We want a battery spraying drone in the catalogue that our dealers can sell to farms and small spraying contractors. Plan on about 500 a year at a middle price: it has to earn its keep against a tractor sprayer, but it isn't the cheapest one on the shelf. It carries 30 L of liquid. It must run on the plug-in pack our dealers already stock and charge: 51.8 V, 30 Ah, 270 A continuous and 360 A for 3 seconds, 252 x 104 x 310 mm, 11.5 kg, with its power port on one wide side. Nobody should be able to put that pack in the wrong way round.

With a full tank I want at least 6 minutes in the air on one pack, with a fifth of the charge still in it. It should spray at least 8 L/min, and the pilot should be able to change the droplet size in flight. It must also know how much liquid is left, follow the ground, and see obstacles ahead and behind. Two people lift it off a pickup, so keep it under 50 kg with the battery in and the tank empty. Packed for the road it has to fit in 1 m by 1 m, and 0.9 m high. It must not take off if something that was packed away isn't properly locked. The tank gets filled from either side of the truck and has to come away for rinsing without tools.

It lives in pesticide, dust and sun, and gets hosed down. A dealer should be able to change a broken arm or propeller with hand tools. We're set up like most firms in this trade: assembly benches, some CNC machines, printers and a test cage, plus local suppliers for sheet metal, welding, castings, profiles, composites, plastic and rubber parts, circuit boards and finishing.

**Design reasoning**

## What the lift has to be

I budget 40 kg with battery and empty tank. With 30 L that is 70 kg. I check lift at 74 kg, because the small parts always add up: 74 × 9.81 / 4 = 182 N per rotor.

The pack sets the rotor size. Four 43 inch (1,092 mm) propellers sweep 3.75 m², so the ideal hover power is 726^1.5 / √(2 × 1.225 × 3.75) = 6.5 kW. With a figure of merit of 0.67 and 88% electrical efficiency, the pack gives 10.9 kW, or 210 A.

For the structure I take 320 N per rotor at full thrust and 365 N in a gust.

## Choices that shape the aircraft

| Choice | Taken | Alternative | Why it loses |
|---|---|---|---|
| Propellers | four, 43 inch | four, 36 inch | 10.9 × 1,092 / 914 = 13.0 kW; 5.7 min with a fifth kept |
| Rotor count | four | six | survives a dead motor, but adds two motors, controllers and hinges at a middle price |
| Arm heights | front 570 mm, rear 385 mm | all level | a folded rear motor (radius 56 mm) would stand 45 mm from the root of the folded front arm |
| Spray | spinning discs | pressure nozzles | a nozzle ties droplet size to flow; a disc's speed sets it separately |
| Tank support | hung by its shoulders | standing on a floor | the side beams already pass under the shoulders |

## Body between two sloping beams

Two 25 × 60 × 2 mm box beams join a high front frame to a low rear one. Each frame is a cast tray that also houses a circuit board, so structure and enclosure are one piece. Both frames have the same cast shape; only the drilled holes differ.

The tank's centre is 90 mm ahead of the rotors' middle and the battery's is 153 mm behind it. With a full tank their moments, 2.7 and 1.76 kg m, partly cancel; as it empties the balance moves rearward, and the rotors trim it out.

## Arms that fold and must not fly unlocked

Each arm turns 122° on an upright pin. Packed, the aircraft measures about 0.87 × 0.88 m, and 0.79 m over the filler caps.

The handbook has the arms folded a side at a time, front before rear, and opened in the reverse order. With battery and tank out, two arms of 4.2 kg then come 365 mm inward and shift the balance by 2 × 4.2 × 365 / 30 = 102 mm. It stays about 134 mm inside the skid and 460 mm up, so the aircraft should stand on about 16°, where 10° is usual; at the 40 kg budget only 26 kg are left, and it is 14°.

- **Tube.** 45 × 1.5 mm aluminium. At the sleeve's mouth the gust load gives 365 N × 540 mm = 197 N m, and 197,000 / 2,157 = 91 MPa. Carbon would save about 0.6 kg over four arms, which the mass limit doesn't need.
- **Pivot pin.** This is the hardest-worked piece. 365 N × 650 mm = 237 N m is carried across fork lugs 47 mm apart, so 5 kN each. With about 11.5 mm between lug and bush centres, a 10 mm pin sees about 600 MPa. It is 42CrMo4, quenched and tempered, with a yield near 900 MPa. Hover alone gives about 300 MPa on every flight, so its fatigue life has to be worked out.
- **Lock.** A sprung lever hooks behind a tooth on the sleeve, and a sprung pin blocks the lever. A sensor in the tooth sees a magnet in the lever only when the arm is home and the hook is down.

Each motor pod is rolled 5° about its tube. In hover that gives 182 × sin 5° = 16 N sideways at about 1.04 m, or 16.5 N m of yaw, on top of the rotor's own 8.8 N m. The motors also lean 3° outward, which lifts the blades over the body.

## What each drive needs and has

| Drive | Needs | Has |
|---|---|---|
| Rotor, direct | 8.8 N m at 2,600 rpm in full hover | 10 N m rated; 14.6 N m at the controller's 115 A |
| Atomiser disc | 0.05 kg/s × 0.037² × 1,257 = 0.086 N m at 3 L/min and 12,000 rpm | 0.09 N m rated |
| Pump | 5 L/min at 3.5 bar = 29 W | 60 W |

The pack limits the four rotors together. Thrust goes with power to the 2/3, so 360 A gives about 1.4 times the full weight for 3 s, and 270 A gives 1.2 times continuously.

To keep power for steering, the flight controller holds a full tank to 15° of lean and to 2 m/s of climb and sink. That takes 10.9 / (cos 15°)^1.5 + 0.726 × 2 / 0.88 = 13.1 kW, or 253 A. As the load cells see the tank empty, it allows up to 25° and 4 m/s of climb; a full tank flies slower.

Each blade weighs about 0.2 kg with its centre some 0.22 m out. At 3,300 rpm it pulls 0.2 × 0.22 × 346² = 5.3 kN. A 10 mm shoulder screw is held between two plates, 20 mm apart at their centres, and loaded over a 12 mm bush: 5.3 kN × (20 / 4 − 12 / 8) mm = 18.5 N m, or about 190 MPa in bending.

## Liquid and battery

The tank holds about 34 L, so 30 L leaves air space. Its shoulders rest on two padded bars over four load cells, which weigh what is left. Two fillers serve both sides of the truck. Underneath, a dry-break coupling is pulled off by hand, and the tank then lifts straight out between four corner rails.

The battery drops through a funnel onto two blades and latches. Turned round, its port lands on the funnel's front bar and stops it.

## Materials and processes at 500 a year

| Pieces | Material | Process, and what it asks |
|---|---|---|
| End frames | aluminium A356 | investment casting; rounded pocket, outer faces milled |
| Beams, arm tubes | aluminium 6061-T6 | sawn and drilled in jigs |
| Spray rods, braces; leg hoops | aluminium 6063-T6 | sawn and drilled; hoops bent, 75 mm radius |
| Forks, sleeves, leg sockets, blade holders | aluminium 6061-T6 | milled |
| Lock levers | aluminium 7075-T6 | milled |
| Motor saddles, clamps, controller lids | aluminium 6063-T6 | extruded; constant section |
| Motor carriers and bells | aluminium 6061-T6 | turned, then milled |
| Motor shafts; pivot pins | stainless 303; 42CrMo4 | turned |
| Tank cradles, bay sides and floor, shelf | aluminium 5052-H32 | 2 mm sheet, laser-cut, bent where needed |
| Guides, knees, guards, atomiser housings and discs | PA6-GF30 | injection-moulded; draft on the walls |
| Nose, tail cover, front lid, camera housing | ASA, as most stand in the sun | injection-moulded |
| Tank; caps | HDPE; PP | rotationally moulded; injection-moulded |
| Gaskets | foam, EPDM, NBR | die-cut |
| Boards | FR4 | etched and populated |

A mould is easiest to justify where a piece repeats: one tank guide and one battery guide each serve four places.

Bought: motor parts, controllers, blades, bearings, pumps, flow meters, coupling, battery socket, load cells, flight controller, radio, camera, lamps, and three radars that look ahead, behind and down.

## Cables and hoses

Power leads run inside the beams and arm tubes, with a loose coil in each tube that gives up the length folding takes. Split grommets close round them at the rear frame. Suction hoses are 14 × 10 mm. Delivery hoses, 8 × 6 mm, run outside the rear arms to the discs.

## Assembly and service

Frames, beams and forks come first, then legs, tank seats, battery bay, pumps and boards. Arms are built complete and pinned in. Covers, tank and battery follow. The propellers go on last, after the powered tests.

A propeller comes off with four screws. An arm comes off with one clip and one pin, but its power leads end on the rear board. Those of a front arm must be drawn through the beam, and its signal lead ends on the board behind the nose. A rear arm's hose must be pulled off its flow meter.

## Check against the brief

| Target | Verdict |
|---|---|
| 30 L | met; about 34 L of room |
| 6 min with a fifth kept | 30 / 210 × 60 × 0.8 = 6.9 min in hover, or 6.6 min with 0.4 kW for pumps and discs; to be tested |
| 8 L/min | pumps are rated 10 L/min together; hose losses to be tested |
| Droplet size | set by disc speed; range to be tested |
| Liquid left | weighed; a full tank uses only 8% of the cells' 400 kg, so resolution is to be tested |
| Ground and obstacles | three radars fitted; to be tested |
| Under 50 kg | budget 40 kg, perhaps 44 kg; to be weighed |
| 1 × 1 × 0.9 m | met; about 0.87 × 0.88 × 0.79 m |
| No take-off unlocked | missed: a sensor on every arm's hook, none on its safety pin; interlock to be tested |
| Tank out without tools, filled from both sides | met |
| Battery one way round | met; turned round, it stops 30 mm above its seat |
| Hosing, pesticide, dust, sun | boards sealed behind gaskets; to be tested |
| Arm and propeller by hand tools | met; front arms are slow |
| Middle price | not costed; parts and assembly have to be priced at 500 a year |

Weak spots, all still open:

- Losing one rotor loses the aircraft. Each flight is therefore fenced 30 m clear of people, and kept below 10 m and 10 m/s. From there it falls for √(2 × 10 / 9.81) = 1.4 s and lands 14 m on. I add 9 m for the push of the other rotors, which the flight controller stops once it leans past 60°, after about 0.3 s. The buyer has yet to say whether farms can keep that distance; if not, it needs six rotors.
- The thrust reserve with a full tank is modest: pumps and discs bring the 253 A above to 261 A, of 270 A. If flights in gusts show too little left for steering, the limits on lean and climb must come down.
- Only its own weight holds the tank down: about 2.4 kg, or 24 N, when it is empty.
- Above 3 L/min per disc the motor must slow down: about 9,400 rpm at 4 L/min. Droplets then get coarser. Whether they suit the crops at 8 L/min is a question for the buyer; if not, the discs need stronger motors.

- The motor feeds have no fuses of their own and rely on the pack's cut-out.
- With both front or both rear arms folded, against the handbook, and the battery out, I estimate it tips at about 9.5° of slope, and sooner with the tank out as well; to be tested. That is under the usual 10°, so the skids must be made longer and their pads set further apart before release; the pads already reach almost to the bends.

Three needs are still missed. None of the remedies is in the model below yet, and all three hold up release:

1. Give each safety pin a sensor, and let the motors start only when pin and hook are both home. The ear round the pin has only 2.5 mm of wall beside the thread, so a place for the sensor and a way for its lead into the arm have to be worked out.
2. Fuse each motor feed on the rear board. Full thrust takes 360 / 4 = 90 A for 3 s, and a single rotor that steers can briefly take its controller's 115 A, while a shorted lead can draw 270 A without tripping the pack. The rating and delay, to carry both loads yet melt before the short burns the lead, have to be worked out, and so has the room among the board's plugs.
3. Add hand catches between the tank and its padded bars, above the load cells so that the weighing stays true. A catch that opens without tools, stays shut over a bump and follows the moulded tank's 3.5 mm of play has to be worked out.

design.py (build123d, millimetres) builds the pieces and their assembly, and ends with product, the parts list, where each made piece names the folder of its shop programs. Part 1 of 5:

FILE: design.py
"""Four-rotor agricultural sprayer with a 30 L lift-out tank, folding arms and two disc atomisers."""

import functools
import math
from collections import namedtuple

from build123d import *


LOW = (Align.CENTER, Align.CENTER, Align.MIN)
HIGH = (Align.CENTER, Align.CENTER, Align.MAX)
EAST, WEST, AFT, FORE, UP, DOWN = (Vector(v) for v in ((1, 0, 0), (-1, 0, 0), (0, 1, 0), (0, -1, 0), (0, 0, 1), (0, 0, -1)))
BOTH = (1, -1)
PITCH = {3: 0.5, 4: 0.7, 5: 0.8, 6: 1, 8: 1.25, 12: 1.75, 16: 2}  # ISO 261, coarse
CLEAR = {3: 3.4, 4: 4.5, 5: 5.5, 6: 6.6, 8: 9}  # ISO 273, medium
PILOT = {2.9: 2.3, 3.5: 2.8, 4.2: 3.3}  # for tapping screws
LEAD_IN = 0.5
WALL, COVE, RIB_COVE, DRAFT, BORE_DRAFT, SHUT_OFF, SOCKET_PLAY = 2.5, 1.2, 0.8, 1, 0.6, 4, 0.1  # of mouldings; a socket has that play at its floor
SHEET, BEND_R = 2, 2


def sin(degrees):
    return math.sin(math.radians(degrees))


def cos(degrees):
    return math.cos(math.radians(degrees))


def tan(degrees):
    return math.tan(math.radians(degrees))


# ---- Airframe: two end frames and two sloping beams; the rear arms lie lower, and fold under the front ones
FRONT_Z, REAR_Z, FRAME_Y = 570, 385, 277
FRAME_X, FRAME_D, FRAME_H = 137, 60, 76  # half length, depth, height
FRAME_WALL, FRAME_RIM, FRAME_END, FRAME_PAD, FRAME_PAD_X, FRAME_R, FRAME_COVE = 3, 5, 10, 9.5, 60, 7.5, 1.2
BEAM_W, BEAM_H, BEAM_WALL, BEAM_OVER = 25, 60, 2, 38
BEAM_X, BEAM_OUT, BEAM_Z = FRAME_X + BEAM_W / 2, FRAME_X + BEAM_W, (FRONT_Z + REAR_Z) / 2
SLOPE = math.degrees(math.atan2(FRONT_Z - REAR_Z, 2 * FRAME_Y))
BEAM_L = round(2 * (FRAME_Y / cos(SLOPE) + BEAM_OVER))
CORNER_BOLTS = [(y, s * z) for y, z in ((22, 16), (-23, 12.5)) for s in BOTH]  # y toward the aircraft's middle
CORNER_DOWELS, DOWEL_D, CORNER_DOWEL_L, CORNER_DOWEL_IN = (19, -19), 6, 40, 7  # they take the fork's twist in shear
CORNER_WAY, BEAM_WAY, SPACER_D, CORNER_SEAT, CORNER_ACCESS = 25, 22, 10, 15, 10.5
RIVET_NUT_D, RIVET_NUT_L, TUBE_NUT_D, CLINCH_D = 7, 10, 6, 5.4
WEB_Y = FRAME_Y - FRAME_D / 2
WEB_WAY, WEB_WAY_D, FLOOR_WAY, FLOOR_WAY_D, POST_WAY_D = (112, 16), 16, (26, 12), 20, 20
COVER_SCREWS = [*((x, z) for x in (-70, 70) for z in (-32.5, 32.5)), (-131, 0), (131, 0)]
COVER_T, COVER_LIP, FOAM_T, FOAM_GAP, LID_RIB = 4.5, 1.5, 3, 2, 11  # the lip lands on the rim when the foam is squeezed by a third

# ---- Arms, each in its own axes: x outward from the hinge's faces, y toward the pivot, z up
ARM_ANGLE, ARM_L, FOLD = 35, 650, 122
ROOT_W, ROOT_H, ARM_WAY, ROOT_R = 52, 58, 24, 8
FORK_L, FORK_FOOT, FORK_HEEL, FORK_WALL, FORK_ROOF, FORK_FACE = 100, 18, 28, 5.5, 8, 20
PIVOT_Y, PIVOT_D, KNUCKLE_R, KNUCKLE_BACK, KNUCKLE_GAP = 32, 10, 12, 18, 0.2
TONGUE_H, SLOT_H, SLOT_Y, SLOT_R = 34, 36.2, 16, 4.2
BUSH_D, BUSH_L, BUSH_FLANGE_D, BUSH_FLANGE = 12, 12, 18, 1
FACE_GAP, STOP_AT, STOP_D, STOP_L, LINER_L, PIN_FLOAT = 0.5, (-17, 14), 8, 10, 12, 0.3
PIN_HEAD_D, PIN_HEAD_H, PIN_PLAY, PIN_TAIL, CLIP_D, CLIP_T, CLIP_GROOVE = 16, 3, 0.04, 4, 8, 1, 1.05  # groove for DIN 6799 8
SLEEVE_HEAD, SLEEVE_L, SLEEVE_D, RELIEF_R, CROSS_BOLT_X = 36, 110, 53, 4.5, 100
TUBE_D, TUBE_WALL, TUBE_FROM, TUBE_TO, TUBE_PLAY = 45, 1.5, 25, 688, 0.1
SLACK_FROM, SLACK_STEP, SLACK_STEPS, SLACK_R = 122, 28, 11, 17.5
SENSOR_X, SENSOR_D, SENSOR_L, SENSOR_GAP, MAGNET_T = 14.5, 6, 20, 0.5, 3
LATCH_Z, LEVER_X, LATCH_PIN_D, LEVER_W, LEVER_TAIL = 38, -20, 6, 16, 26
TOOTH_X, TOOTH_Y, HOOK_Z, HOOK_PLAY, HOOK_RELIEF = (9, 23), (-16, 6), 31.5, 0.05, 2.6
SAFETY_AT, SAFETY_EAR_Y, SAFETY_TOP, SAFETY_THREAD, SAFETY_PIN, SAFETY_STROKE = (29, 42), (15, 24), 49, 8, 5, 5  # the lever's safety pin
PARK_Y, PARK_D, PARK_FOOT, PARK_W, PARK_STRIP, PARK_MOUTH = {"front": 0, "rear": 76}, 16, 9, 16, 1.4, 38  # clips for the folded arms
EAR_L, EAR_TOP, EAR_IN, EAR_OUT = 16, 45, 8.2, 14
LEVER_OPEN = round(math.degrees(math.asin((LATCH_Z - ROOT_H / 2) / LEVER_TAIL)), 1)
SPRING_X, SPRING_D, SPRING_WIRE, SPRING_COILS, SPRING_FREE, SPRING_FROM, SPRING_TO, SPRING_SEAT = -38, 10, 1.1, 5, 22, 23, 41, 11

# ---- Motor pod, about the rotor's axis
POD_ROLL, MOTOR_LEAN, DECK_RISE, DECK_STOCK = 5, 3, 2, 3  # rolled about the tube, so that thrust helps the rotor's torque to yaw; the motor leans outward, so that the blades clear the body
STOW_OUT = 9  # the rear blades are stowed so far outward, beside the folded front arms
CLAMP_L, CLAMP_W, CLAMP_LUG, CLAMP_SLIT, CLAMP_WALL, DECK_W, DECK_Z, DECK_HOLE = 72, 74, 10, 1.5, 4, 48, 30, 22
CLAMP_Y = 31
CLAMP_SCREWS = [(x, y) for x in (-24, 24) for y in (-CLAMP_Y, CLAMP_Y)]
CARRIER_SCREWS, CARRIER_SEAT_Z = [(x, y) for x in (-14, 14) for y in (-14, 14)], 24.5
POD_DOWELS, POD_DOWEL_L, POD_DOWEL_Z, TUBE_DOWEL = (-21, 21), 10, 25, (-30, 0, 19)  # two set the motor on its saddle, one sets the saddle on the tube
CARRIER_D, CARRIER_T, CARRIER_STEP, CARRIER_TOP, CARRIER_LIP = 98, 3, 56, 71, 24
CARRIER_VENTS, CARRIER_VENT_R, CARRIER_VENT_D, LEAD_NOTCH = (55, 90, 125), 39, 12, (33, 30)
BEARING_BORE, BEARING_D, BEARING_W, BEARING_RACE, BEARING_SPAN = 15, 28, 7, 19.2, 24  # 6902
STATOR_D, STATOR_BORE, STATOR_FROM, STATOR_TO, STATOR_TEETH, WINDING = 100, 50, 38, 71, 36, 4
MOTOR_D, YOKE_BORE, MAGNET_BORE, MAGNETS, YOKE_FROM, YOKE_TO = 112, 108, 101, 42, 37, 74
BELL_SPIGOT, BELL_RIM, BELL_UNDER, BELL_TOP, BELL_BOSS_D, BELL_BOSS_TOP, BELL_HUB = 71.5, 102, 76.5, 80, 50, 90, 19
BELL_WINDOWS, BELL_WINDOW_R, BELL_WINDOW_W, BELL_WINDOW_ARC, BELL_CROWN, BELL_WELL = 6, 38, 17, 22, 87, 104
SHAFT_HEAD_D, SHAFT_HEAD_H, SHAFT_FROM, SHAFT_TAP, PRESS = 21, 2.5, 30.3, 14, 0.02
BEARING_GRIP = 0.008  # a light press, which leaves the bearings their play
HOLDER_W, HOLDER_T, HOLDER_R, BLADE_PIVOT, STRAP_T = 36, 6, 4, 36, 4
SHOULDER_D, SHOULDER_L, BLADE_BOLT = 10, 25, 8  # ISO 7379
HOLDER_SCREWS = [(x, y) for x in (-11, 11) for y in (-12, 12)]
BLADE_ROOT_T, BLADE_ROOT_W, BLADE_ROOT_L, BLADE_BUSH_D, BLADE_BUSH_L, WASHER_D, WASHER_T = 12.3, 34, 30, 13, 12, 32, 1
HOLDER_TOP = BELL_BOSS_TOP + SHOULDER_L - STRAP_T  # leaves 0.7 for the wave washer
BLADE_Z = HOLDER_TOP - WASHER_T - BLADE_ROOT_T / 2
BLADE_SWING, BLADE_CONE, BLADE_CURL, BLADE_DRAFT = 94.5, 2, 2, 1.5
# 43 x 14 inch: distance from the pivot, leading edge, trailing edge, thickness, thickness of the edges, twist
BLADE_ROWS = [(28, 15.5, -15.5, 11.6, 10.6, 0), (47, 17.5, -21, 11.2, 6.5, 4), (70, 23, -40, 10, 2.6, 13), (100, 27, -56, 9, 1.2, 17), (140, 28, -60, 8, 1, 16), (200, 27, -55, 6.8, 1, 13.5),
              (280, 24, -46, 5.4, 1, 10.5), (360, 20, -37, 4.2, 1, 8.5), (430, 16, -29, 3.2, 1, 7), (480, 11, -24, 2.4, 1, 6.5), (510, -2, -20, 1.8, 1, 6)]
ESC_FROM, ESC_TO, ESC_W, ESC_FLOOR, ESC_ROOF, ESC_TOP, ESC_WALL, ESC_FINS, ESC_FIN = 468, 588, 56, 30, 50, 60, 2.5, 9, 1.8
TRAY_BOTTOM, TRAY_TOP, TRAY_WALL, TRAY_END, TRAY_SEAT, TRAY_DRAFT = 14, 42, 2.8, 3.4, 25.5, 0.6
ESC_SCREW_X, ESC_SCREW_Z, ESC_WAY_X, ESC_WAY_D, PHASE_Y, PHASE_Z, PHASE_D = (475, 581), 37, 522, 22, (-10, 0, 10), 35.5, 4
ESC_BOARD, ESC_LEDGE, TRAY_RIB, TRAY_RESTS = (98, 44, 15), 22, (6.4, 7), (492, 550)
ESC_PAD_T, ESC_PAD_GAP = 1.5, 1  # the lid squeezes the heat pad, and holds the controller down through it
PHASE_X, PHASE_SLOT, LUG_T = 563, (30, 31), 1  # the terminals, and the width and floor of the slot that the phase leads drop into
GUARD_BOTTOM, GUARD_WAIST, GUARD_FLOOR, GUARD_CHIN, GUARD_DRAFT, GUARD_R, GUARD_LUG, DROP_WAY = -42, -24, (58, 56), 7, 7, 6, 3, 16
LAMP_L = 14

# ---- Spray rods, under the rear motors
ROD_D, ROD_WALL, ROD_TOP, ROD_BOTTOM, ROD_BOLTS, ROD_GRIP = 20, 1.5, -55, -178, (-72, -160), 28
NECK_D, NECK_FLARE, COLLAR_D, COLLAR_RINGS, COLLAR_TO, ROD_WAY = 26, 9, 36, (-13.5, -8.5, 8.5, 13.5), -88, 14
HEAD_D, HEAD_TOP, HEAD_CONE, HEAD_BOTTOM, HEAD_WALL = 58, -150, -186, -238, 2.2
HEAD_SCREW_R, HEAD_SCREW_ANGLES, HEAD_BOSS, HEAD_FLUTE, FEED_R, FEED_D = 24.5, (30, 150, 270), 12, 4, 20, 6
SPINNER_D, SPINNER_L, SPINNER_SHAFT, SPINNER_FLAT, SPINNER_SCREW_X = 28, 42, 6, 2.4, 9.5
DISC_D, DISC_Z, DISC_T, DISC_HUB_TOP, DISC_SEAT, DISC_RIBS = 74, -258, 2, -244, 6, 24

# ---- Landing gear
LEG_D, LEG_WALL, LEG_BEND_R, LEG_TILT, LEG_DEPTH, LEG_BOLT = 28, 1.5, 75, 15.5, 44, 30
SOCKET_X, SOCKET_TURN = 110, 42  # under the end frames, turned outward
SOCKET_W, SOCKET_T, SOCKET_STEP, SOCKET_REACH, SOCKET_DROP, SOCKET_BOSS, SOCKET_ROUND = 44, 10, 5, 58, 14, 37, 28
SOCKET_BOLTS = [(x, y) for x in (-15, 15) for y in (-15, 15)]
PAD_D, PAD_BORE, PAD_L, PAD_Y = 44, LEG_D - 1, 50, (-291, 256)
SKID_Z = PAD_D / 2
BRACE_D, BRACE_WALL, BRACE_RISE, BRACE_Y, BRACE_END = 20, 1.5, 28, (-20, 160), 8
KNEE_W, KNEE_L, KNEE_WALL, KNEE_LUG, KNEE_SCREW_X, KNEE_REACH, KNEE_PIN_X = 54, 38, 3, 4.75, 21.5, 44, -30
AERIAL_D, AERIAL_L, AERIAL_OFF, AERIAL_DOWN = 10, 110, 34, 110  # behind the front legs

# ---- Tank
TANK_X, TANK_FRONT, TANK_BACK, TANK_BOTTOM, TANK_SHOULDER, TANK_TOP = 130, -215, 35, 240, 612, 747
TANK_WIDE, TANK_OVER, TANK_CROWN, TANK_EAVES, TANK_BROW, TANK_CORNER = 192, 24, 52, 700, 696, 24
TANK_PITCH, TANK_R, TANK_HEAD_R, TANK_COVE, TANK_WALL, DENT_R = 9.5, 12, 16, 6, 3.5, 4
TANK_Y = (TANK_FRONT + TANK_BACK) / 2
TURRET_D, TURRET_TOP, TURRET_R, TURRET_FLANKS, TURRET_FOOT = 126, 4, 5.5, (2, 54), 672  # the shoulders under the fillers; their outer and inner flanks, from the upright
FILLER_X, FILLER_Z, FILLER_BORE, FILLER_NECK, FILLER_H, FILLER_R = 124, 745, 80, 104, 29, 5.5
FILLER_PITCH, RIDGE_H, RIDGE_FOOT, RIDGE_TIP, RIDGE_Z, RIDGE_PLAY, RIDGE_ARC = 6, 2.5, 3.8, 1.2, 14.5, 0.6, (-45, 440)  # the fillers' coarse thread
CAP_RIDGES, CAP_RIDGE_ARC = 5, 32  # the cap's is interrupted
CAP_D, CAP_FROM, CAP_TO, CAP_SKIRT, CAP_GRIPS, GASKET_T = 124, 9, 34, 3, 20, 2
OUTLET_Y, OUTLET_HOLE, OUTLET_FLANGE, OUTLET_H, OUTLET_THREAD, SKIRT_BORE, SKIRT_H = -158, 25, 44, 11, 16, 36, 32
OUTLET_CORD, OUTLET_GLAND_D, OUTLET_GLAND = 2, 21.2, 1.5  # squeezes an O-ring 16 x 2 by a quarter
GAUGE_Z, GAUGE_D, GAUGE_T, GAUGE_INSERTS = 292, 38, 7, (-11, 0, 11)
CELL_D, CELL_H, CELL_Y, CELL_STUD, SEAT, SEAT_PAD = 22, 12, (-175, -5), 5.5, (20, 200, 6), 2  # load cells and the tank's seats on them
CRADLE_Z, CRADLE_Y, CRADLE_SCREW_Y, SCREW_LINE = TANK_SHOULDER - SEAT_PAD - SEAT[2] - CELL_H, (-205, 25), (-180, -55, 5), -14
GUIDE_H, GUIDE_DEPTH, GUIDE_SEAT, GUIDE_SCREWS, GUIDE_LEAD = 80, 19, 3, (-20, 0), (8, 22)  # the rails at the tank's corners
GUIDE_PLAY = 3.5  # room for the tank's shrinkage and for its walls to swell

# ---- Battery bay and pump floor
BATTERY_W, BATTERY_D, BATTERY_H, BATTERY_Y, BATTERY_LID, BATTERY_RIBS = 252, 104, 310, 153, 36, 15
PORT, PORT_TOP = (110, 36, 38), 256
FLOOR_Z, FLOOR_Y, FLOOR_LIP, FLOOR_BOLT_Y = 232, (-66, 215), 22, (-50, -22, 170)
FLOOR_X, FLOOR_BOLT_Z = FRAME_X - SHEET, FLOOR_Z - 14
BAY_SCREW_Y, BAY_FRONT, BAY_GUIDE_Z, BAY_GUIDE_H, BAY_GUIDE_SCREW = (85, 140, 195), 66, (265, 345), 28, 57
MOUTH_SCREW_Y, MOUTH_LINE, MOUTH_TOP, MOUTH_PLAY, FUNNEL, FUNNEL_H = (115, 185), 16, 480, 0.8, 9, 34
PUMP_X, PUMP_Y, PUMP_Z, PUMP_FEET = 96, 15, 26, [(x, y) for x in (-18, 18) for y in (0, 60)]
PUMP_AXIS = FLOOR_Z - SHEET - PUMP_Z
METER_AT, METER_SCREW = (72, 290), 16
GROUND_RADAR_Y = 62
POST_X, POST_D, POST_SCREW, POST_TAP, POST_WASHER_T, INLET_TOP = 16, 16, 8, 16, 0.8, FLOOR_Z + PORT_TOP - PORT[2]
INLET_SCREWS, INLET_W, INLET_GAP, INLET_SEAL, DATA_X = [(x, z) for x in (-37, 37) for z in (-5, 27)], 92, 2.5, (2, 1.6), 35  # the gasket is squeezed by a fifth
CATCH_W, CATCH_Z, CATCH_DEPTH, CATCH_PIVOT_Z, CATCH_OFF = 32, 443, 3, 471, 3.5  # the battery's latch

# ---- Nose and electronics
NOSE_X, NOSE_WIDEST, NOSE_FRONT, NOSE_WALL, NOSE_R, NOSE_CHIN, NOSE_DRAFT, NOTCH_R = 189, -378, -480, 2.5, 4, 508, 1, 1.2
TAB_FROM, TAB_TO, TAB_L, TAB_SCREWS = 618, 664, 26, (626, 656)
RADAR, RADAR_Z, RADAR_SCREWS, SCOOP_TOP = (90, 74, 18), 551, [(x, y) for x in (-36, 36) for y in (-30, 30)], 630
ANTENNA_AT, ANTENNA_D, ANTENNA_H, PATCH = (153, -305, 684), 42, 14, (20, 20, 6)
CAMERA_AT, CAMERA_BAR, LAMP_X, LAMP_D, EYE_DEPTH, CAMERA_SCREWS = (0, -440, 468), (102, 44, 34), 35, 20, 18, [(-7, -396), (7, -396)]
CAMERA_NECK, CAMERA_FOOT, CAMERA_WALL, CAMERA_LID = 28, 3.5, 2.2, 1.5
SHELF_Z, SHELF_FRONT = FRONT_Z + FRAME_H / 2, -425
SHELF_SCREWS = [(s * x, y - FRAME_Y, SHELF_Z) for s in BOTH for x, y in ((76, 6), (116, -6))]
MODULE_SCREW = 4
MODULES = {"Flight controller": ((0, -292), (72, 54, 20)), "Radio": ((-58, -378), (56, 44, 16)), "Spray controller": ((58, -378), (56, 44, 18))}
BOARD_L, BOARD_W, BOARD_LIFT, POWER_T, SIGNAL_T = 200, 50, 6, 3, 1.6
POWER_HOLES = [(x, y) for x in (-94, 94) for y in (-20, 20)]
SIGNAL_HOLES = POWER_HOLES + [(x, y) for x in (-32, 32) for y in (-20, 20)]
TAIL_D, TAIL_H, TAIL_WALL, TAIL_COLLAR = 40, 72, 2.2, 7
CORE_D, SIGNAL_D, TRUNK_D = 5.5, 4, 6  # a 6 mm2 silicone core, a four-core lead, a twelve-core lead

# A hole from a point of a face, along a direction; kind: drill, flat (bottom), ream or tap
Drilled = namedtuple("Drilled", "at along d depth kind", defaults=["drill"])
TAP_RUN_OUT = 2  # pitches of core hole under a thread


def facing(point, way):
    """A place whose z points along way."""
    return Plane(origin=point, z_dir=way).location


def drill(holes):
    """Cuts holes out of the piece that is being built."""
    cuts = []
    for hole in holes:
        mouth = Plane(origin=hole.at, z_dir=hole.along).offset(-0.5)
        cuts.append(Solid.make_cylinder(hole.d / 2, hole.depth + 0.5, mouth))
        if hole.kind == "tap":
            cuts.append(Solid.make_cylinder((hole.d - PITCH[hole.d]) / 2, TAP_RUN_OUT * PITCH[hole.d] + 0.1, mouth.offset(hole.depth + 0.4)))
    add(cuts, mode=Mode.SUBTRACT)


def block(x, y, z, mode=Mode.ADD):
    """Adds a box between three pairs of coordinates to the piece that is being built."""
    with Locations(tuple(sum(pair) / 2 for pair in (x, y, z))):
        Box(*(abs(b - a) for a, b in (x, y, z)), mode=mode)


def post(at, way, d, length, mode=Mode.ADD):
    """Adds a round post to the piece that is being built."""
    with Locations(facing(at, way)):
        Cylinder(d / 2, length, align=LOW, mode=mode)


def peg(at, way, d, length, mode=Mode.ADD, draft=DRAFT):
    """Adds a drafted post, d across at its foot, to the piece that is being built."""
    with Locations(facing(at, way)):
        Cone(d / 2, d / 2 - length * tan(draft), length, align=LOW, mode=mode)


def cored(holes):
    """Cuts moulded holes, which have their size halfway down, out of the piece that is being built."""
    for hole in holes:
        peg(hole.at, hole.along, hole.d + hole.depth * tan(DRAFT), hole.depth, Mode.SUBTRACT)


def tapered(sketch, length, way, draft=DRAFT):
    """A drafted prism that stands on a sketch."""
    face = sketch.face()
    return Solid.extrude_taper(face if face.normal_at().dot(way) > 0 else -face, way * length, draft)


def ramped(*levels, plane=Plane.XY):
    """A body through rectangles, each a height above the plane and two pairs of coordinates."""
    return Solid.make_loft([plane * Wire.make_polygon([(u[0], v[0], z), (u[1], v[0], z), (u[1], v[1], z), (u[0], v[1], z)]) for z, u, v in levels], ruled=True)


def across(half, middle=0):
    return middle - half, middle + half


def inside_corners(piece):
    """The edges at which two faces meet in a sharp inside corner."""
    normals = {}
    for face in piece.faces():
        for edge in face.edges():
            normals.setdefault(edge, []).append(face.normal_at(edge @ 0.5))
    creases = {edge: (pair[0] - pair[-1]) * 0.1 for edge, pair in normals.items() if pair[0].get_angle(pair[-1]) > 50}
    return ShapeList(edge for edge, aside in creases.items() if all(piece.solid().is_inside(edge @ 0.5 + aside * s) for s in BOTH))


def shrunk(face, by):
    return Face(face.outer_wire().offset_2d(-by)) if by else face


def outline(corners, plane=Plane.XY):
    """A sketch through corners (u, v), or (u, v, radius) where one is rounded."""
    with BuildSketch() as sketch:
        with BuildLine():
            Polyline([c[:2] for c in corners], close=True)
        make_face()
        for u, v, radius in (c for c in corners if len(c) == 3):
            fillet(sketch.vertices().sort_by_distance((u, v, 0))[0], radius)
    face = sketch.face()
    return plane * (face if face.normal_at().Z > 0 else -face)


def mirrored(half):
    """The corners of a symmetric outline, from those of its right half."""
    return [*half, *((-c[0], *c[1:]) for c in reversed(half))]


def turned(profile):
    """A solid of revolution about z, from corners (radius, z)."""
    with BuildPart() as piece:
        revolve(outline(profile, Plane.XZ), Axis.Z)
    return piece.part


def ring(bore, d, low, high):
    return turned([(bore / 2, low), (d / 2, low), (d / 2, high), (bore / 2, high)])


def other_hand(shape, plane=Plane.XZ):
    with BuildPart() as piece:
        add(shape.mirror(plane))
    return piece.part


def facetted(facets, middle, radius, inset=0):
    """A convex body round middle, alike on both sides of x = 0. Each facet is given by three corners; edges have radius."""
    core = Solid.make_box(900, 900, 900, Plane(Vector(middle) - Vector(450, 450, 450)))
    for corners in facets:
        plane = facet_plane(corners, middle).offset(-radius)
        foot, normal = plane.origin, plane.z_dir
        for s in BOTH if abs(normal.X) > 1e-6 else (1,):
            core = core.split(Plane((s * foot.X, foot.Y, foot.Z), z_dir=(s * normal.X, normal.Y, normal.Z)), keep=Keep.BOTTOM)
    return core.offset_3d([], radius - inset, kind=Kind.ARC)


def facet_plane(corners, middle):
    """The plane of a facet, z outward."""
    a, b, c = (Vector(p) for p in corners)
    normal = (b - a).cross(c - a).normalized()
    return Plane(a, z_dir=normal * math.copysign(1, normal.dot(a - Vector(middle))))


def square_to(axis, value):
    """The three corners of a facet square to an axis."""
    return [tuple(value if k == "xyz".index(axis) else p[k - (k > "xyz".index(axis))] for k in range(3)) for p in ((0, 0), (1, 0), (0, 1))]


# ==== Nose, tail and camera
NOSE_MIDDLE = (0, -340, 610)


def drafted(a, b, y):
    """A facet through two points (x, z) at y, which opens toward the back by the mould's draft."""
    p, q = (Vector(x, y, z) for x, z in (a, b))
    return [p, q, p + AFT + facet_plane([p, q, p + AFT], NOSE_MIDDLE).z_dir * tan(NOSE_DRAFT)]


CAMERA_WAY, RADAR_WAY_D = (0, -416), 10
NOSE_SIDE = drafted((NOSE_X, 561), (NOSE_X, 640), NOSE_WIDEST)
NOSE_SHOULDER = [(62, -247, 717), (NOSE_X, -247, 678), (62, -400, 697)]
NOSE_WINGS = [
    NOSE_SIDE, NOSE_SHOULDER, square_to("y", -WEB_Y + 20), square_to("y", -466), drafted((0, 522), (9, 522), -425),
    [(80, -464, 548), (80, -464, 664), (134, -440, 600)],  # inner cheek
    [(134, -440, 548), (134, -440, 650), (NOSE_X, NOSE_WIDEST, 600)],  # outer cheek
    [(80, -464, 548), (134, -440, 548), (80, -425, 522)],  # under the inner cheek
    [(134, -440, 548), (NOSE_X, NOSE_WIDEST, 561), (150, -385, 524)],  # under the outer cheek
    drafted((NOSE_X, 561), (154, 522), NOSE_WIDEST),  # under the side
    [(80, -464, 666), (NOSE_X, NOSE_WIDEST, 640), (80, -400, 695)],  # brow
    [(0, -466, 657), (9, -466, 657), (0, -400, 695)], [(0, -400, 695), (9, -400, 695), (0, -247, 717)],  # under the spine
]
NOSE_SPINE = [
    drafted((84, 526), (84, 650), -460), square_to("y", -WEB_Y + 22), square_to("y", NOSE_FRONT),
    [(56, NOSE_FRONT, 520), (56, NOSE_FRONT, 650), (84, -460, 600)],  # flank
    drafted((0, NOSE_CHIN), (9, NOSE_CHIN), CAMERA_WAY[1]), drafted((54, NOSE_CHIN), (84, 526), CAMERA_WAY[1]),  # chin
    [(0, NOSE_FRONT, 654), (56, NOSE_FRONT, 654), (0, -400, 702)],  # forehead
    [(0, -400, 702), (56, -400, 702), (0, -247, 724)],  # crown
    [(58, NOSE_FRONT, 654), (62, -400, 702), (84, -440, 664)],  # beside the forehead
    [(62, -400, 702), (62, -247, 724), (84, -400, 686)],  # beside the crown
]
RADAR_SEAT = NOSE_FRONT + RADAR[2]
CHIN = Pos(*CAMERA_WAY, NOSE_CHIN) * Rot(-NOSE_DRAFT, 0, 0) * Pos(*CAMERA_WAY, NOSE_CHIN).inverse()


def nose_side(side, back, z):
    """A place on the nose's side, so far ahead of its rim; z outward."""
    y = -WEB_Y - back
    return facing((side * (NOSE_X + (y - NOSE_WIDEST) * tan(NOSE_DRAFT)), y, z), (side * cos(NOSE_DRAFT), -sin(NOSE_DRAFT), 0))


NOSE_SCREWS = [nose_side(s, TAB_L - 9, z) for s in BOTH for z in TAB_SCREWS]
NOSE_PILOTS = [Drilled((x, RADAR_SEAT, RADAR_Z + z), AFT, PILOT[2.9], 11) for x, z in RADAR_SCREWS]
NOSE_HOLES = [
    *(Drilled(place.position, -Plane(place).z_dir, CLEAR[4], NOSE_WALL + 2) for place in NOSE_SCREWS),
    *(Drilled((CHIN * Pos(x, y, NOSE_CHIN)).position, Plane(CHIN).z_dir, d, NOSE_WALL + 4) for (x, y), d in [(CAMERA_WAY, 12), *((at, CLEAR[4]) for at in CAMERA_SCREWS)]),
    *(Drilled((s * ANTENNA_AT[0], *ANTENNA_AT[1:]), DOWN, 8, 12) for s in BOTH),
    Drilled((0, NOSE_FRONT, RADAR_Z), AFT, RADAR_WAY_D, RADAR[2] + NOSE_WALL + 4),
]


@functools.cache
def nose_body(inset):
    """The nose's outside, or its room."""
    top, half, ahead = RADAR_Z + RADAR[1] / 2 + 1, RADAR[0] / 2 + 1 + inset, NOSE_FRONT - 6
    with BuildPart() as notch:
        extrude(outline([(RADAR_SEAT + inset, NOSE_CHIN - 5), (RADAR_SEAT + inset, top + inset / 4), (NOSE_FRONT + inset - 3, SCOOP_TOP + 7 + inset / 4), (NOSE_FRONT - 5, NOSE_CHIN - 5)], Plane.YZ), 2 * half, both=True)
        extrude(outline(mirrored([(half + (RADAR_SEAT + 5 - ahead) * tan(NOSE_DRAFT), ahead), (half, RADAR_SEAT + 5)])), 2 * SCOOP_TOP, dir=UP, mode=Mode.INTERSECT)
    valleys = notch.edges().filter_by(lambda e: e.center().Y > NOSE_FRONT + inset and abs(e.center().X) > 1 and e.center().Z > NOSE_CHIN)
    with BuildPart() as body:
        add(facetted(NOSE_WINGS, NOSE_MIDDLE, NOSE_R, inset))
        add(facetted(NOSE_SPINE, NOSE_MIDDLE, NOSE_R, inset))
        add(notch.part, mode=Mode.SUBTRACT)
        fillet(body.edges(Select.NEW), NOTCH_R + NOSE_WALL - inset)
        fillet(body.edges().filter_by(lambda e: e.length > 20 and any(valley.distance_to(e.center()) < 0.01 for valley in valleys)), NOTCH_R + inset)
        block((-2 * NOSE_X, 2 * NOSE_X), (-WEB_Y + inset, 0), (0, 2 * NOSE_CHIN), Mode.SUBTRACT)
    return body.part


def nose_ways():
    """Notches in the rim for the leg sockets and the forks."""
    notches = ((68, 544, 112), (131, FRONT_Z + ROOT_H / 2 + 7, 85))
    return [tapered(outline([(s * inner, 490), (s * 210, 490), (s * 210, top), (s * inner, top)], Plane.XZ.offset(WEB_Y - 1)), depth, FORE, SHUT_OFF) for s in BOTH for inner, top, depth in notches]


@functools.cache
def nose_moulding():
    """The shell as it leaves the mould, open at the back."""
    with BuildPart() as nose:
        add(nose_body(0))
        add(nose_body(NOSE_WALL), mode=Mode.SUBTRACT)
        with Locations(*(facing((x, RADAR_SEAT + 1, RADAR_Z + z), AFT) for x, z in RADAR_SCREWS)):
            Cone(3, 2.8, 10, align=LOW)
        add(nose_ways(), mode=Mode.SUBTRACT)
        cored(NOSE_PILOTS)
    return nose.part


def make_nose():
    with BuildPart() as nose:
        add(nose_moulding())
        drill(NOSE_HOLES)
    return nose.part


SHOULDER = facet_plane([Vector(corner) - Vector(ANTENNA_AT) for corner in NOSE_SHOULDER], DOWN * ANTENNA_D)  # the nose's, as seen from the right antenna


def make_antenna_cap():
    """Stands level on the sloping shoulder, with a satellite antenna under its roof."""
    r, low = ANTENNA_D / 2, -16
    with BuildPart() as cap:
        add(turned([(r, low), (r + 2, low), (r - 2, ANTENNA_H, 5), (0, ANTENNA_H), (0, ANTENNA_H - 2), (r - 3.8, ANTENNA_H - 2, 3)]))
        split(bisect_by=SHOULDER, keep=Keep.TOP)
    return cap.part


CAMERA_SINK = 10 * tan(BORE_DRAFT)  # the foot thickens from its screws to the housing
CAMERA_BACK = Plane(Vector(CAMERA_AT) + AFT * CAMERA_BAR[2], x_dir=EAST, z_dir=FORE)
CAMERA_HOLES = [Drilled((*CAMERA_WAY, NOSE_CHIN), DOWN, 12, CAMERA_FOOT + 1), *(Drilled((u, v, NOSE_CHIN), DOWN, CLEAR[4], CAMERA_FOOT + 1) for u, v in CAMERA_SCREWS)]
EYE_WAYS = [Drilled((x, CAMERA_AT[1] + EYE_DEPTH, CAMERA_AT[2]), AFT, 13, 3) for x in (-LAMP_X, 0, LAMP_X)]


def camera_bar():
    width, height, _ = CAMERA_BAR
    return outline(mirrored([(width / 2 - 14, -height / 2, 12), (width / 2, -8, 12), (width / 2 - 1, height / 2, 8)]))


def camera_neck(inset, top):
    half, low = CAMERA_NECK / 2 - inset, CAMERA_BAR[1] / 2 - inset / 2
    return outline(mirrored([(half + 10, low - 4), (half, low + 6, 3), (half, top, COVE) if inset else (half, top)]))


def camera_body(inset):
    """The housing's outside, or its room."""
    depth, chin = CAMERA_BAR[2] - inset, NOSE_CHIN - CAMERA_AT[2]
    with BuildPart() as body:
        add(tapered(CAMERA_BACK * shrunk(camera_bar(), inset), depth, FORE))
        fillet(body.faces().sort_by(Axis.Y)[0].edges(), 1.5 * CAMERA_WALL - inset)
        add(tapered(CAMERA_BACK * camera_neck(inset, chin - CAMERA_FOOT - CAMERA_SINK if inset else chin + 1), depth - 12, FORE))
        split(bisect_by=Plane.XY.offset(NOSE_CHIN), keep=Keep.BOTTOM)
    return body.part


def make_camera_housing():
    """A bar with two lamps and the camera between them, hung under the chin."""
    half, sink = CAMERA_NECK / 2, CAMERA_SINK
    with BuildPart() as housing:
        add(camera_body(0))
        add(camera_body(CAMERA_WALL), mode=Mode.SUBTRACT)
        add(ramped((0, across(half), (-CAMERA_FOOT - sink, 0)), (-18, across(half - 0.5), (0.8 * sink - CAMERA_FOOT, 0)), plane=Plane((0, CAMERA_BACK.origin.Y, NOSE_CHIN), x_dir=EAST, z_dir=FORE)))
        for way in EYE_WAYS:
            peg(Vector(way.at) + AFT * 1.6, FORE, LAMP_D + 3, EYE_DEPTH, draft=-DRAFT)
        fillet(inside_corners(housing.part).filter_by(lambda e: e.length > 15), RIB_COVE)
        for way in EYE_WAYS:
            peg(way.at, FORE, LAMP_D + SOCKET_PLAY, EYE_DEPTH + 1, Mode.SUBTRACT, -DRAFT)
        drill(EYE_WAYS + CAMERA_HOLES)
    return housing.part


def make_camera_lid():
    """Solvent-bonded on the housing's back once the leads are in."""
    with BuildPart() as lid:
        extrude(camera_bar() + camera_neck(0, NOSE_CHIN - CAMERA_AT[2] - CAMERA_FOOT - 0.5), CAMERA_LID, dir=UP)
    return lid.part


def gasket_outline():
    with BuildSketch(Plane.XZ) as plan:
        RectangleRounded(2 * (FRAME_X - COVER_LIP), FRAME_H - 2 * COVER_LIP, 2)
    return plan.sketch


def make_cover_gasket():
    """Lies on a frame's rim."""
    with BuildPart() as gasket:
        with BuildSketch():
            add(Plane.XZ.to_local_coords(gasket_outline() - frame_pocket()))
            with Locations(*COVER_SCREWS):
                Circle(CLEAR[4] / 2, mode=Mode.SUBTRACT)
        extrude(amount=FOAM_T)
    return gasket.part


COVER_HOLES = [Drilled((x, FOAM_GAP, z), AFT, CLEAR[4], COVER_T - FOAM_GAP) for x, z in COVER_SCREWS]
LID_WAY, TAIL_WAY = Drilled((0, FOAM_GAP, 0), AFT, CORNER_WAY, LID_RIB), Drilled((0, TAIL_D, 0), FORE, WEB_WAY_D, TAIL_COLLAR)


def cover_flange():
    """What both covers have on the rim, at y = 0: a seat for the gasket, with a lip round it."""
    with BuildPart() as flange:
        add(tapered(outline(mirrored([(FRAME_X, -FRAME_H / 2, 2), (FRAME_X, FRAME_H / 2, 2)]), Plane.XZ), COVER_T, AFT))
        extrude(gasket_outline(), FOAM_GAP, dir=AFT, mode=Mode.SUBTRACT)
    return flange.part


def hood_plan(inset):
    """What rises from a cover, clear of its screws."""
    end, waist, high = FRAME_X - 11, FRAME_H / 2 - 10.5, TAIL_H / 2
    half = [(44, -high, 6), (62, -waist, 6), (end, -waist, 6)]
    return Plane.XZ * shrunk(outline(mirrored([*half, *((x, -z, r) for x, z, r in reversed(half))])), inset)


def make_front_lid():
    """Seals the signal board in the front frame, inside the nose."""
    high, reach = LID_RIB - COVER_T, FRAME_X - 13
    with BuildPart() as lid:
        add(cover_flange())
        ribs = [*((0, z, reach, 1) for z in (-25, 25)), *((x, 0, 1, 25) for x in (-110, -70, -30, 30, 70, 110))]
        add([ramped((-COVER_T, across(u, x), across(v, z)), (-LID_RIB, across(u - high * tan(DRAFT), x), across(v - high * tan(DRAFT), z)), plane=Plane.XZ) for x, z, u, v in ribs])
        peg((0, COVER_T, 0), AFT, CORNER_WAY + 2 * WALL + 0.5, high)
        peg(LID_WAY.at, AFT, LID_WAY.d, LID_WAY.depth, Mode.SUBTRACT, -BORE_DRAFT)
        fillet(inside_corners(lid.part), RIB_COVE)
        drill(COVER_HOLES)
    return lid.part


def tail_hood(inset):
    """The hood's outside, or its room."""
    roof = shrunk(outline(mirrored([(FRAME_X + 20, -20), (FRAME_X + 20, 6), (72, TAIL_D, 30)])), inset)
    with BuildPart() as hood:
        add(tapered(Pos(0, FOAM_GAP, 0) * hood_plan(inset), TAIL_D, AFT))
        extrude(roof, TAIL_H, both=True, mode=Mode.INTERSECT)
        top = [face for face in hood.faces() if face.normal_at().Y > 0.5]
        fillet([edge for face in top for edge in face.edges() if sum(edge in other.edges() for other in top) == 1], 1.5 * TAIL_WALL - inset)
    return hood.part


def make_tail_cover():
    """Seals the power board in the rear frame, and carries the rear radar."""
    with BuildPart() as room:
        add(tail_hood(TAIL_WALL))
        peg(TAIL_WAY.at, FORE, WEB_WAY_D + 4, TAIL_COLLAR, Mode.SUBTRACT)
        for x, z in RADAR_SCREWS:
            with BuildSketch(Plane.XZ.offset(-TAIL_D), mode=Mode.PRIVATE) as boss:
                with Locations((x, z + math.copysign(3, z))):
                    SlotCenterToCenter(6, 6.4, rotation=90)
            add(tapered(boss.sketch, 13, FORE), mode=Mode.SUBTRACT)
    with BuildPart() as cover:
        add([cover_flange(), tail_hood(0)])
        add(room.part, mode=Mode.SUBTRACT)
        fillet(inside_corners(cover.part), RIB_COVE)
        drill(COVER_HOLES)
        cored([TAIL_WAY, *(Drilled((x, TAIL_D, z), FORE, PILOT[2.9], 11) for x, z in RADAR_SCREWS)])
    return cover.part


# ==== Tank
TANK_BELLY = [
    square_to("x", TANK_X), square_to("y", TANK_FRONT), square_to("y", TANK_BACK), square_to("z", TANK_BOTTOM), square_to("z", TANK_SHOULDER + 50),
    [(40, 0, TANK_BOTTOM), (40, 9, TANK_BOTTOM), (TANK_X, 0, TANK_BOTTOM + (TANK_X - 40) * tan(TANK_PITCH))],  # the floor falls to the outlet
    [(0, TANK_FRONT, 260), (TANK_X, TANK_FRONT, 290), (0, TANK_FRONT + 30, TANK_BOTTOM)],
    [(0, TANK_BACK, 260), (TANK_X, TANK_BACK, 290), (0, TANK_BACK - 30, TANK_BOTTOM)],
    *([(TANK_X - TANK_CORNER, y, 0), (TANK_X - TANK_CORNER, y, 9), (TANK_X, y + s * TANK_CORNER, 0)] for y, s in ((TANK_FRONT, 1), (TANK_BACK, -1))),  # the corners that the rails guide
]
HEAD_ENDS = ((TANK_FRONT - TANK_OVER, 1), (TANK_BACK + TANK_OVER, -1))
TANK_HEAD = [
    square_to("x", TANK_WIDE), *(square_to("y", y) for y, _ in HEAD_ENDS), square_to("z", TANK_SHOULDER), square_to("z", TANK_TOP),
    [(TANK_CROWN, 0, TANK_TOP), (TANK_CROWN, 9, TANK_TOP), (TANK_WIDE, 0, TANK_EAVES)],
    *([(0, y, TANK_BROW), (9, y, TANK_BROW), (0, y + s * 66, TANK_TOP)] for y, s in HEAD_ENDS),
    *([(TANK_WIDE - 46, y, 0), (TANK_WIDE - 46, y, 9), (TANK_WIDE, y + s * 70, 0)] for y, s in HEAD_ENDS),
    *([(TANK_WIDE - 46, y, TANK_BROW - 24), (TANK_WIDE, y + s * 70, TANK_BROW - 8), (TANK_CROWN + 30, y + s * 40, TANK_TOP - 26)] for y, s in HEAD_ENDS),
]
FILLERS = [Pos(s * FILLER_X, TANK_Y, FILLER_Z) * Rot(0, s * TANK_PITCH, 0) for s in BOTH]
OUTLET = [Drilled((0, OUTLET_Y, TANK_BOTTOM), UP, OUTLET_HOLE, 4 * TANK_WALL)]
# A rib stiffens each wall; as a dent seen from inside: the middle on the wall, inward, width, height, depth
TANK_RIBS = [*(((0, y, 448), way, 44, 244, 4) for y, way in ((TANK_FRONT, AFT), (TANK_BACK, FORE))), *(((s * TANK_X, TANK_Y, 436), WEST * s, 70, 268, 3) for s in BOTH)]


def dent(at, way, width, height, depth, inset):
    floor = Plane(Vector(at) - way * (depth + inset), x_dir=UP.cross(way), z_dir=way)
    with BuildPart() as hollow:
        for rise in (0, depth + 1):
            grow = rise + inset * tan(22.5)
            with BuildSketch(floor.offset(rise)):
                RectangleRounded(width + 2 * grow, height + 2 * grow, 8 + grow)
        loft(ruled=True)
        fillet(hollow.faces().sort_by(Axis(floor.origin, way))[0].edges(), DENT_R + inset)
    return hollow.part


def turret(inset):
    """The right filler's shoulder, a cone that leans outward, and the neck on it."""
    outer, inner = TURRET_FLANKS
    lean, spread, deck = (inner - outer) / 2, (inner + outer) / 2, Plane(FILLERS[0]).offset(TURRET_TOP)
    flank = TURRET_D * cos(inner - TANK_PITCH) / sin(2 * spread)  # from the deck's outer edge to the cone's tip
    tip = deck.origin + deck.x_dir * TURRET_D / 2 + Vector(-sin(outer), 0, cos(outer)) * flank
    length, neck, root = 3 * flank, FILLER_NECK / 2 - inset, TURRET_TOP + 2.5 - inset * tan(22.5)
    with BuildPart() as shoulder:
        add(Pos(tip) * Rot(0, lean, 0) * Pos(0, 0, -inset / sin(spread)) * Rot(0, 0, 180) * turned([(0, 0), (length * tan(spread), -length), (0, -length)]))
        split(bisect_by=deck.offset(-inset), keep=Keep.BOTTOM)
        fillet(shoulder.faces().filter_by(GeomType.PLANE).sort_by(Axis.Z)[-1].edges(), TURRET_R - inset)
        split(bisect_by=Plane.XY.offset(TURRET_FOOT), keep=Keep.TOP)
        add(FILLERS[0] * turned([(0, -10), (neck + 3, -10), (neck + 3, root - 3), (neck, root, DENT_R + inset), (neck, FILLER_H - inset, FILLER_R - inset), (0, FILLER_H - inset)]))
    return shoulder.part


def ridge(foot, way, z, start, end):
    """A stretch of right-hand thread between two angles. It stands on the radius foot, outward (way = 1) or inward, and passes z at the angle 0."""
    low, sunk = z + FILLER_PITCH * start / 360, (RIDGE_FOOT + (RIDGE_FOOT - RIDGE_TIP) / RIDGE_H) / 2
    section = [(foot - way, low - sunk), (foot + way * RIDGE_H, low - RIDGE_TIP / 2), (foot + way * RIDGE_H, low + RIDGE_TIP / 2), (foot - way, low + sunk)]
    with BuildPart() as stretch:
        with BuildLine() as path:
            Helix(FILLER_PITCH, FILLER_PITCH * (end - start) / 360, foot, (0, 0, low))
        sweep(outline(section, Plane.XZ), path.wire(), is_frenet=True)
    return Rot(0, 0, start) * stretch.part


@functools.cache
def tank_body(inset):
    """The tank's outside, or its room."""
    with BuildPart() as body:
        add([facetted(TANK_BELLY, (0, TANK_Y, 450), TANK_R, inset), facetted(TANK_HEAD, (0, TANK_Y, 680), TANK_HEAD_R, inset)])
        under = body.faces().filter_by(Plane.XY).filter_by(lambda f: abs(f.center().Z - TANK_SHOULDER - inset) < 0.01)[0]
        fillet(under.inner_wires()[0].edges(), TANK_COVE + inset)
        add([dent(*row, -inset) for row in TANK_RIBS])
        walls = body.faces().filter_by(lambda f: f.inner_wires() and abs(f.normal_at().Z) < 0.01)
        fillet([edge for wall in walls for edge in wall.inner_wires()[0].edges()], DENT_R + inset)
        add([turret(inset), turret(inset).mirror(Plane.YZ)])
        if not inset:
            add([place * ridge(FILLER_NECK / 2, 1, RIDGE_Z, *RIDGE_ARC) for place in FILLERS])
    return body.part


def make_tank():
    """Both necks and their threads are moulded with it."""
    with BuildPart() as tank:
        add(tank_body(0))
        add(tank_body(TANK_WALL), mode=Mode.SUBTRACT)
        with Locations(*(place * Pos(0, 0, FILLER_H) for place in FILLERS)):
            Cylinder(FILLER_BORE / 2, 4 * TANK_WALL, mode=Mode.SUBTRACT)
        drill(OUTLET)
    return tank.part


# ==== Blades, bought in balanced pairs
def blade_rows(count=28):
    """Rows at even steps, on a smooth curve through BLADE_ROWS."""
    xs = [row[0] for row in BLADE_ROWS]
    curves = [Edge.make_spline([Vector(row[k], row[0]) for row in BLADE_ROWS], parameters=xs).geom_adaptor() for k in range(1, 6)]
    return [(x, *(curve.Value(x).X() for curve in curves)) for x in (xs[0] + (xs[-1] - xs[0]) * k / (count - 1) for k in range(count))]


def blade_section(x, lead, trail, thick, edge, twist):
    """The back and the face of the blade at x, each from the leading to the trailing edge."""
    out, span = x - BLADE_ROWS[0][0], BLADE_ROWS[-1][0] - BLADE_ROWS[0][0]
    rise = out * tan(BLADE_CONE) + out**2 / span * tan(BLADE_CURL)  # the line along which thrust and spin pull it
    back, face = [], []
    for t in (0, 0.03, 0.1, 0.2, 0.35, 0.5, 0.65, 0.8, 0.92, 1):
        y = lead + (trail - lead) * t
        middle = rise + y * tan(twist) + 0.12 * (lead - trail) * t * (1 - t) * min(twist / 6, 1)
        half = edge / 2 + (thick - edge) / 2 * 2.9 * t**0.6 * (1 - t)
        back.append(Vector(x, y, middle + half))
        face.append(Vector(x, y, middle - half))
    return back, face


def blade_curve(points):
    return Edge.make_spline(points, parameters=[(points[0].Y - p.Y) / (points[0].Y - points[-1].Y) for p in points])


def blade_root():
    """The solid eye between the holder's plates."""
    half = BLADE_ROOT_W / 2
    with BuildPart() as root:
        with BuildSketch() as plan:
            Circle(half)
            add(outline([(0, -half), (BLADE_ROOT_L, -half, 1), (BLADE_ROOT_L, half, 1), (0, half)]))
        extrude(plan.sketch, BLADE_ROOT_T / 2, both=True, taper=BLADE_DRAFT)
        Cylinder(BLADE_BUSH_D / 2 - 0.04, 2 * BLADE_ROOT_T, mode=Mode.SUBTRACT)
    return root.part


@functools.cache
def make_blade_ccw():
    sections = [blade_section(*row) for row in blade_rows()]
    with BuildPart() as blade:
        loft([Face(Wire([blade_curve(back), Edge.make_line(back[-1], face[-1]), blade_curve(face), Edge.make_line(face[0], back[0])])) for back, face in sections])
        add(blade_root())
    return blade.part


def make_blade_cw():
    return other_hand(make_blade_ccw())


BASKET_RIM, BASKET_D = 1.4, 84
CAP_ROOF = FILLER_H + GASKET_T - 0.4  # squeezes the gasket by a fifth
CAP_BORE, VENT_THREAD, VENT_BOSS = FILLER_NECK + 2 * (RIDGE_H + RIDGE_PLAY), 12, 3
VENT_HOLE = [Drilled((0, 0, CAP_TO), DOWN, VENT_THREAD, CAP_TO - CAP_ROOF + VENT_BOSS + 4, "tap")]


CAP_RIDGE_Z = RIDGE_Z - RIDGE_FOOT + (RIDGE_FOOT - RIDGE_TIP) / 2 * (1 + RIDGE_PLAY / RIDGE_H)  # screwed tight, it bears under the neck's thread
CAP_RIDGE_PLACES = [Pos(0, 0, FILLER_PITCH * k / CAP_RIDGES) * Rot(0, 0, 360 * k / CAP_RIDGES) for k in range(CAP_RIDGES)]


def cap_windows():
    """The mould reaches each stretch of thread through a slot in the roof, outside the gasket's seat."""
    inner, outer, high = CAP_BORE / 2 - RIDGE_H - 0.2, CAP_BORE / 2 + 0.3, CAP_TO - CAP_FROM
    low, top, half = CAP_RIDGE_Z, CAP_RIDGE_Z + high, outer * sin(CAP_RIDGE_ARC / 2) + 0.1
    with BuildPart() as window:
        add(Rot(0, 0, 180) * turned([(inner, low), (outer, low), (outer + high * tan(DRAFT), top), (inner - high * tan(SHUT_OFF), top)]))
        add(ramped((low, (0, CAP_D), across(half)), (top, (0, CAP_D), across(half + high * tan(SHUT_OFF)))), mode=Mode.INTERSECT)
    return [place * window.part for place in CAP_RIDGE_PLACES]


def cap_moulding():
    """A screw cap, with ribs to grip it by."""
    bore, rim, skirt = CAP_BORE / 2, CAP_D / 2, CAP_BORE / 2 + CAP_SKIRT
    brim, lean = CAP_FROM + WALL, (CAP_TO - CAP_FROM) * tan(DRAFT)
    grip = ramped((brim - 1, (bore + 1, rim - 0.4), across(1.8)), (CAP_TO - 4.5, (bore + 1, rim - 0.4 - lean), across(1.8 - lean)), (CAP_TO - 2, (bore + 1, skirt - 0.3), across(1.7 - lean)))
    stretch = ridge(bore, -1, CAP_RIDGE_Z, *across(CAP_RIDGE_ARC / 2))
    with BuildPart() as cap:
        add(turned([(bore + (CAP_ROOF - CAP_FROM) * tan(BORE_DRAFT), CAP_FROM), (rim, CAP_FROM), (rim - 0.2, brim), (skirt + lean, brim, 0.8), (skirt, CAP_TO, 2), (0, CAP_TO), (0, CAP_ROOF), (4.8, CAP_ROOF),
                    (4.9, CAP_ROOF - VENT_BOSS), (7.7, CAP_ROOF - VENT_BOSS), (7.8, CAP_ROOF, 0.8), (bore, CAP_ROOF, 1)]))
        add([Rot(0, 0, 360 * k / CAP_GRIPS) * grip for k in range(CAP_GRIPS)])
        add(cap_windows(), mode=Mode.SUBTRACT)
        add([place * stretch for place in CAP_RIDGE_PLACES])
    return cap.part


def make_filler_cap():
    with BuildPart() as cap:
        add(cap_moulding())
        drill(VENT_HOLE)
    return cap.part


def make_cap_gasket():
    """Stays in the cap, behind the thread."""
    return ring(BASKET_D + 2, FILLER_NECK + 4, 0, GASKET_T)

def make_outlet_boss():
    """Spin-welded into the tank's floor; its skirt reaches past the valve's nose, and keeps it off the ground."""
    bore, spigot, skirt = OUTLET_THREAD / 2, OUTLET_HOLE / 2 - 0.2, SKIRT_BORE / 2
    return turned([(bore, TANK_WALL), (spigot - LEAD_IN, TANK_WALL), (spigot, TANK_WALL - LEAD_IN), (spigot, 0), (OUTLET_FLANGE / 2, 0), (OUTLET_FLANGE / 2, -SKIRT_H),
                   (skirt + 1, -SKIRT_H), (skirt, 1 - SKIRT_H), (skirt, -OUTLET_H), (OUTLET_GLAND_D / 2, -OUTLET_H), (OUTLET_GLAND_D / 2, OUTLET_GLAND - OUTLET_H), (bore, OUTLET_GLAND - OUTLET_H)])


GAUGE_HOLES = [Drilled((x, 0, GAUGE_T), DOWN, 4, 5.5, "flat") for x in GAUGE_INSERTS]


def make_gauge_pad():
    """Welded on the tank's front; its three inserts take an optional level gauge."""
    with BuildPart() as pad:
        add(turned([(0, 0), (GAUGE_D / 2, 0), (GAUGE_D / 2, GAUGE_T - 3), (GAUGE_D / 2 - 3, GAUGE_T), (0, GAUGE_T)]))
        drill(GAUGE_HOLES)
    return pad.part


# ==== Airframe
def on_beam(y, off=0):
    """The height of the beam's middle line at y, off above it measured square to the beam."""
    return BEAM_Z - y * tan(SLOPE) + off / cos(SLOPE)


REAR_PLACE, FRONT_PLACE = Pos(0, FRAME_Y, REAR_Z), Pos(0, -FRAME_Y, FRONT_Z) * Rot(180, 0, 0)


def socket_place(side, flip):
    """A leg socket under an end frame, in the frame's axes; those of the front frame (flip = -1) are turned over."""
    return Pos(side * SOCKET_X, 0, -flip * FRAME_H / 2) * Rot(0, 0, 90 - side * (90 - SOCKET_TURN)) * Rot(90 - 90 * flip, 0, 0)


def frame_pocket(inset=0):
    middle, ends, x = FRAME_H / 2 - FRAME_RIM - inset, FRAME_H / 2 - FRAME_PAD - inset, FRAME_X - FRAME_END - inset
    return outline(mirrored([(FRAME_PAD_X - 8, -middle, FRAME_R), (FRAME_PAD_X, -ends, FRAME_R), (x, -ends, FRAME_R), (x, ends, FRAME_R), (FRAME_PAD_X, ends, FRAME_R), (FRAME_PAD_X - 8, middle, FRAME_R)]), Plane.XZ)


WEB_FACE = FRAME_WALL - FRAME_D / 2
FRAME_RIM_HOLES = [Drilled((x, FRAME_D / 2, z), FORE, 4, 8, "tap") for x, z in COVER_SCREWS]


def web_holes(flip):
    """Each frame has only the holes that its own screws, posts and grommets close."""
    if flip > 0:
        spacers, plain = POWER_HOLES, [*((x, z, CLEAR[5]) for x, z in INLET_SCREWS), *((s * POST_X, 0, POST_WAY_D) for s in BOTH)]
    else:
        spacers, plain = SIGNAL_HOLES, [(s * WEB_WAY[0], WEB_WAY[1], WEB_WAY_D) for s in BOTH]
    return [*(Drilled((x, WEB_FACE, z), FORE, 3, FRAME_WALL + 1, "tap") for x, z in spacers), *(Drilled((x, WEB_FACE, z), FORE, d, FRAME_WALL + 1) for x, z, d in plain)]


def side_holes(flip):
    holes = [Drilled((socket_place(s, flip) * Pos(x, y)).position, UP * flip, 6, 12, "tap") for s in BOTH for x, y in SOCKET_BOLTS]
    for s in BOTH:
        holes += [Drilled((s * FRAME_X, -y, z), WEST * s, 6, FRAME_END + 2, "tap") for y, z in CORNER_BOLTS]
        holes += [Drilled((s * FRAME_X, 0, z), WEST * s, DOWEL_D - PRESS, CORNER_DOWEL_IN + 0.4, "ream") for z in CORNER_DOWELS]
        holes += [Drilled((s * FRAME_X, 0, 0), WEST * s, CORNER_WAY, FRAME_END + 1)]
    if flip > 0:
        return holes + [Drilled((s * FLOOR_WAY[0], FLOOR_WAY[1], -FRAME_H / 2), UP, FLOOR_WAY_D, FRAME_RIM + 1) for s in BOTH]
    return holes + [Drilled((FRONT_PLACE.inverse() * Pos(at)).position, UP, 6, 12, "tap") for at in SHELF_SCREWS]


def frame_casting(stock):
    """The pocket stays as cast; every outer face is machined."""
    with BuildPart() as casting:
        Box(2 * (FRAME_X + stock), FRAME_D + 2 * stock, FRAME_H + 2 * stock)
        extrude(Pos(0, WEB_FACE, 0) * frame_pocket(), FRAME_D, dir=AFT, mode=Mode.SUBTRACT)
        fillet(casting.faces().filter_by(Plane.XZ).sort_by(Axis.Y)[1].edges(), FRAME_COVE)
    return casting.part


def end_frame(flip):
    """A sealed tray between the beams, open toward +y, that holds a board."""
    with BuildPart() as frame:
        add(frame_casting(0))
        drill(web_holes(flip) + FRAME_RIM_HOLES + side_holes(flip))
    return frame.part


def make_end_frame():
    return end_frame(1)


def make_front_frame():
    return end_frame(-1)


BEAM_PLACE = Pos(0, 0, BEAM_Z) * Rot(-SLOPE, 0, 0)
CRADLE_SCREWS = [(y, on_beam(y, SCREW_LINE)) for y in CRADLE_SCREW_Y]
BAY_SCREWS = [(y, on_beam(y, SCREW_LINE)) for y in BAY_SCREW_Y]
MOUTH_SCREWS = [(y, on_beam(y, MOUTH_LINE)) for y in MOUTH_SCREW_Y]
RAIL_SCREWS = [(y, on_beam(y) + z) for y in (TANK_FRONT, TANK_BACK) for z in GUIDE_SCREWS]
ENDS = ((-FRAME_Y, FRONT_Z), (FRAME_Y, REAR_Z))
BEAM_BOLTS = [(y - math.copysign(1, y) * inward, z + up) for y, z in ENDS for inward, up in CORNER_BOLTS]
INNER_NUTS = BAY_SCREWS + MOUTH_SCREWS + RAIL_SCREWS


def beam_holes(side):
    """In the beam's own axes."""
    def wall(outer, y, z, d):
        at = (BEAM_PLACE.inverse() * Pos(side * outer * BEAM_W / 2, y, z)).position
        return Drilled(at, WEST * side * outer, d, BEAM_WALL + 1)

    holes = [wall(outer, y, z, d) for y, z in BEAM_BOLTS for outer, d in ((1, CLEAR[6]), (-1, SPACER_D + 0.1))]
    holes += [wall(outer, y, z + up, DOWEL_D + 0.1) for y, z in ENDS for up in CORNER_DOWELS for outer in BOTH]
    holes += [wall(outer, y, z, d) for y, z in ENDS for outer, d in ((1, BEAM_WAY), (-1, CORNER_WAY))]
    holes += [wall(1, y, z, RIVET_NUT_D) for y, z in CRADLE_SCREWS]
    return holes + [wall(-1, y, z, RIVET_NUT_D) for y, z in INNER_NUTS]
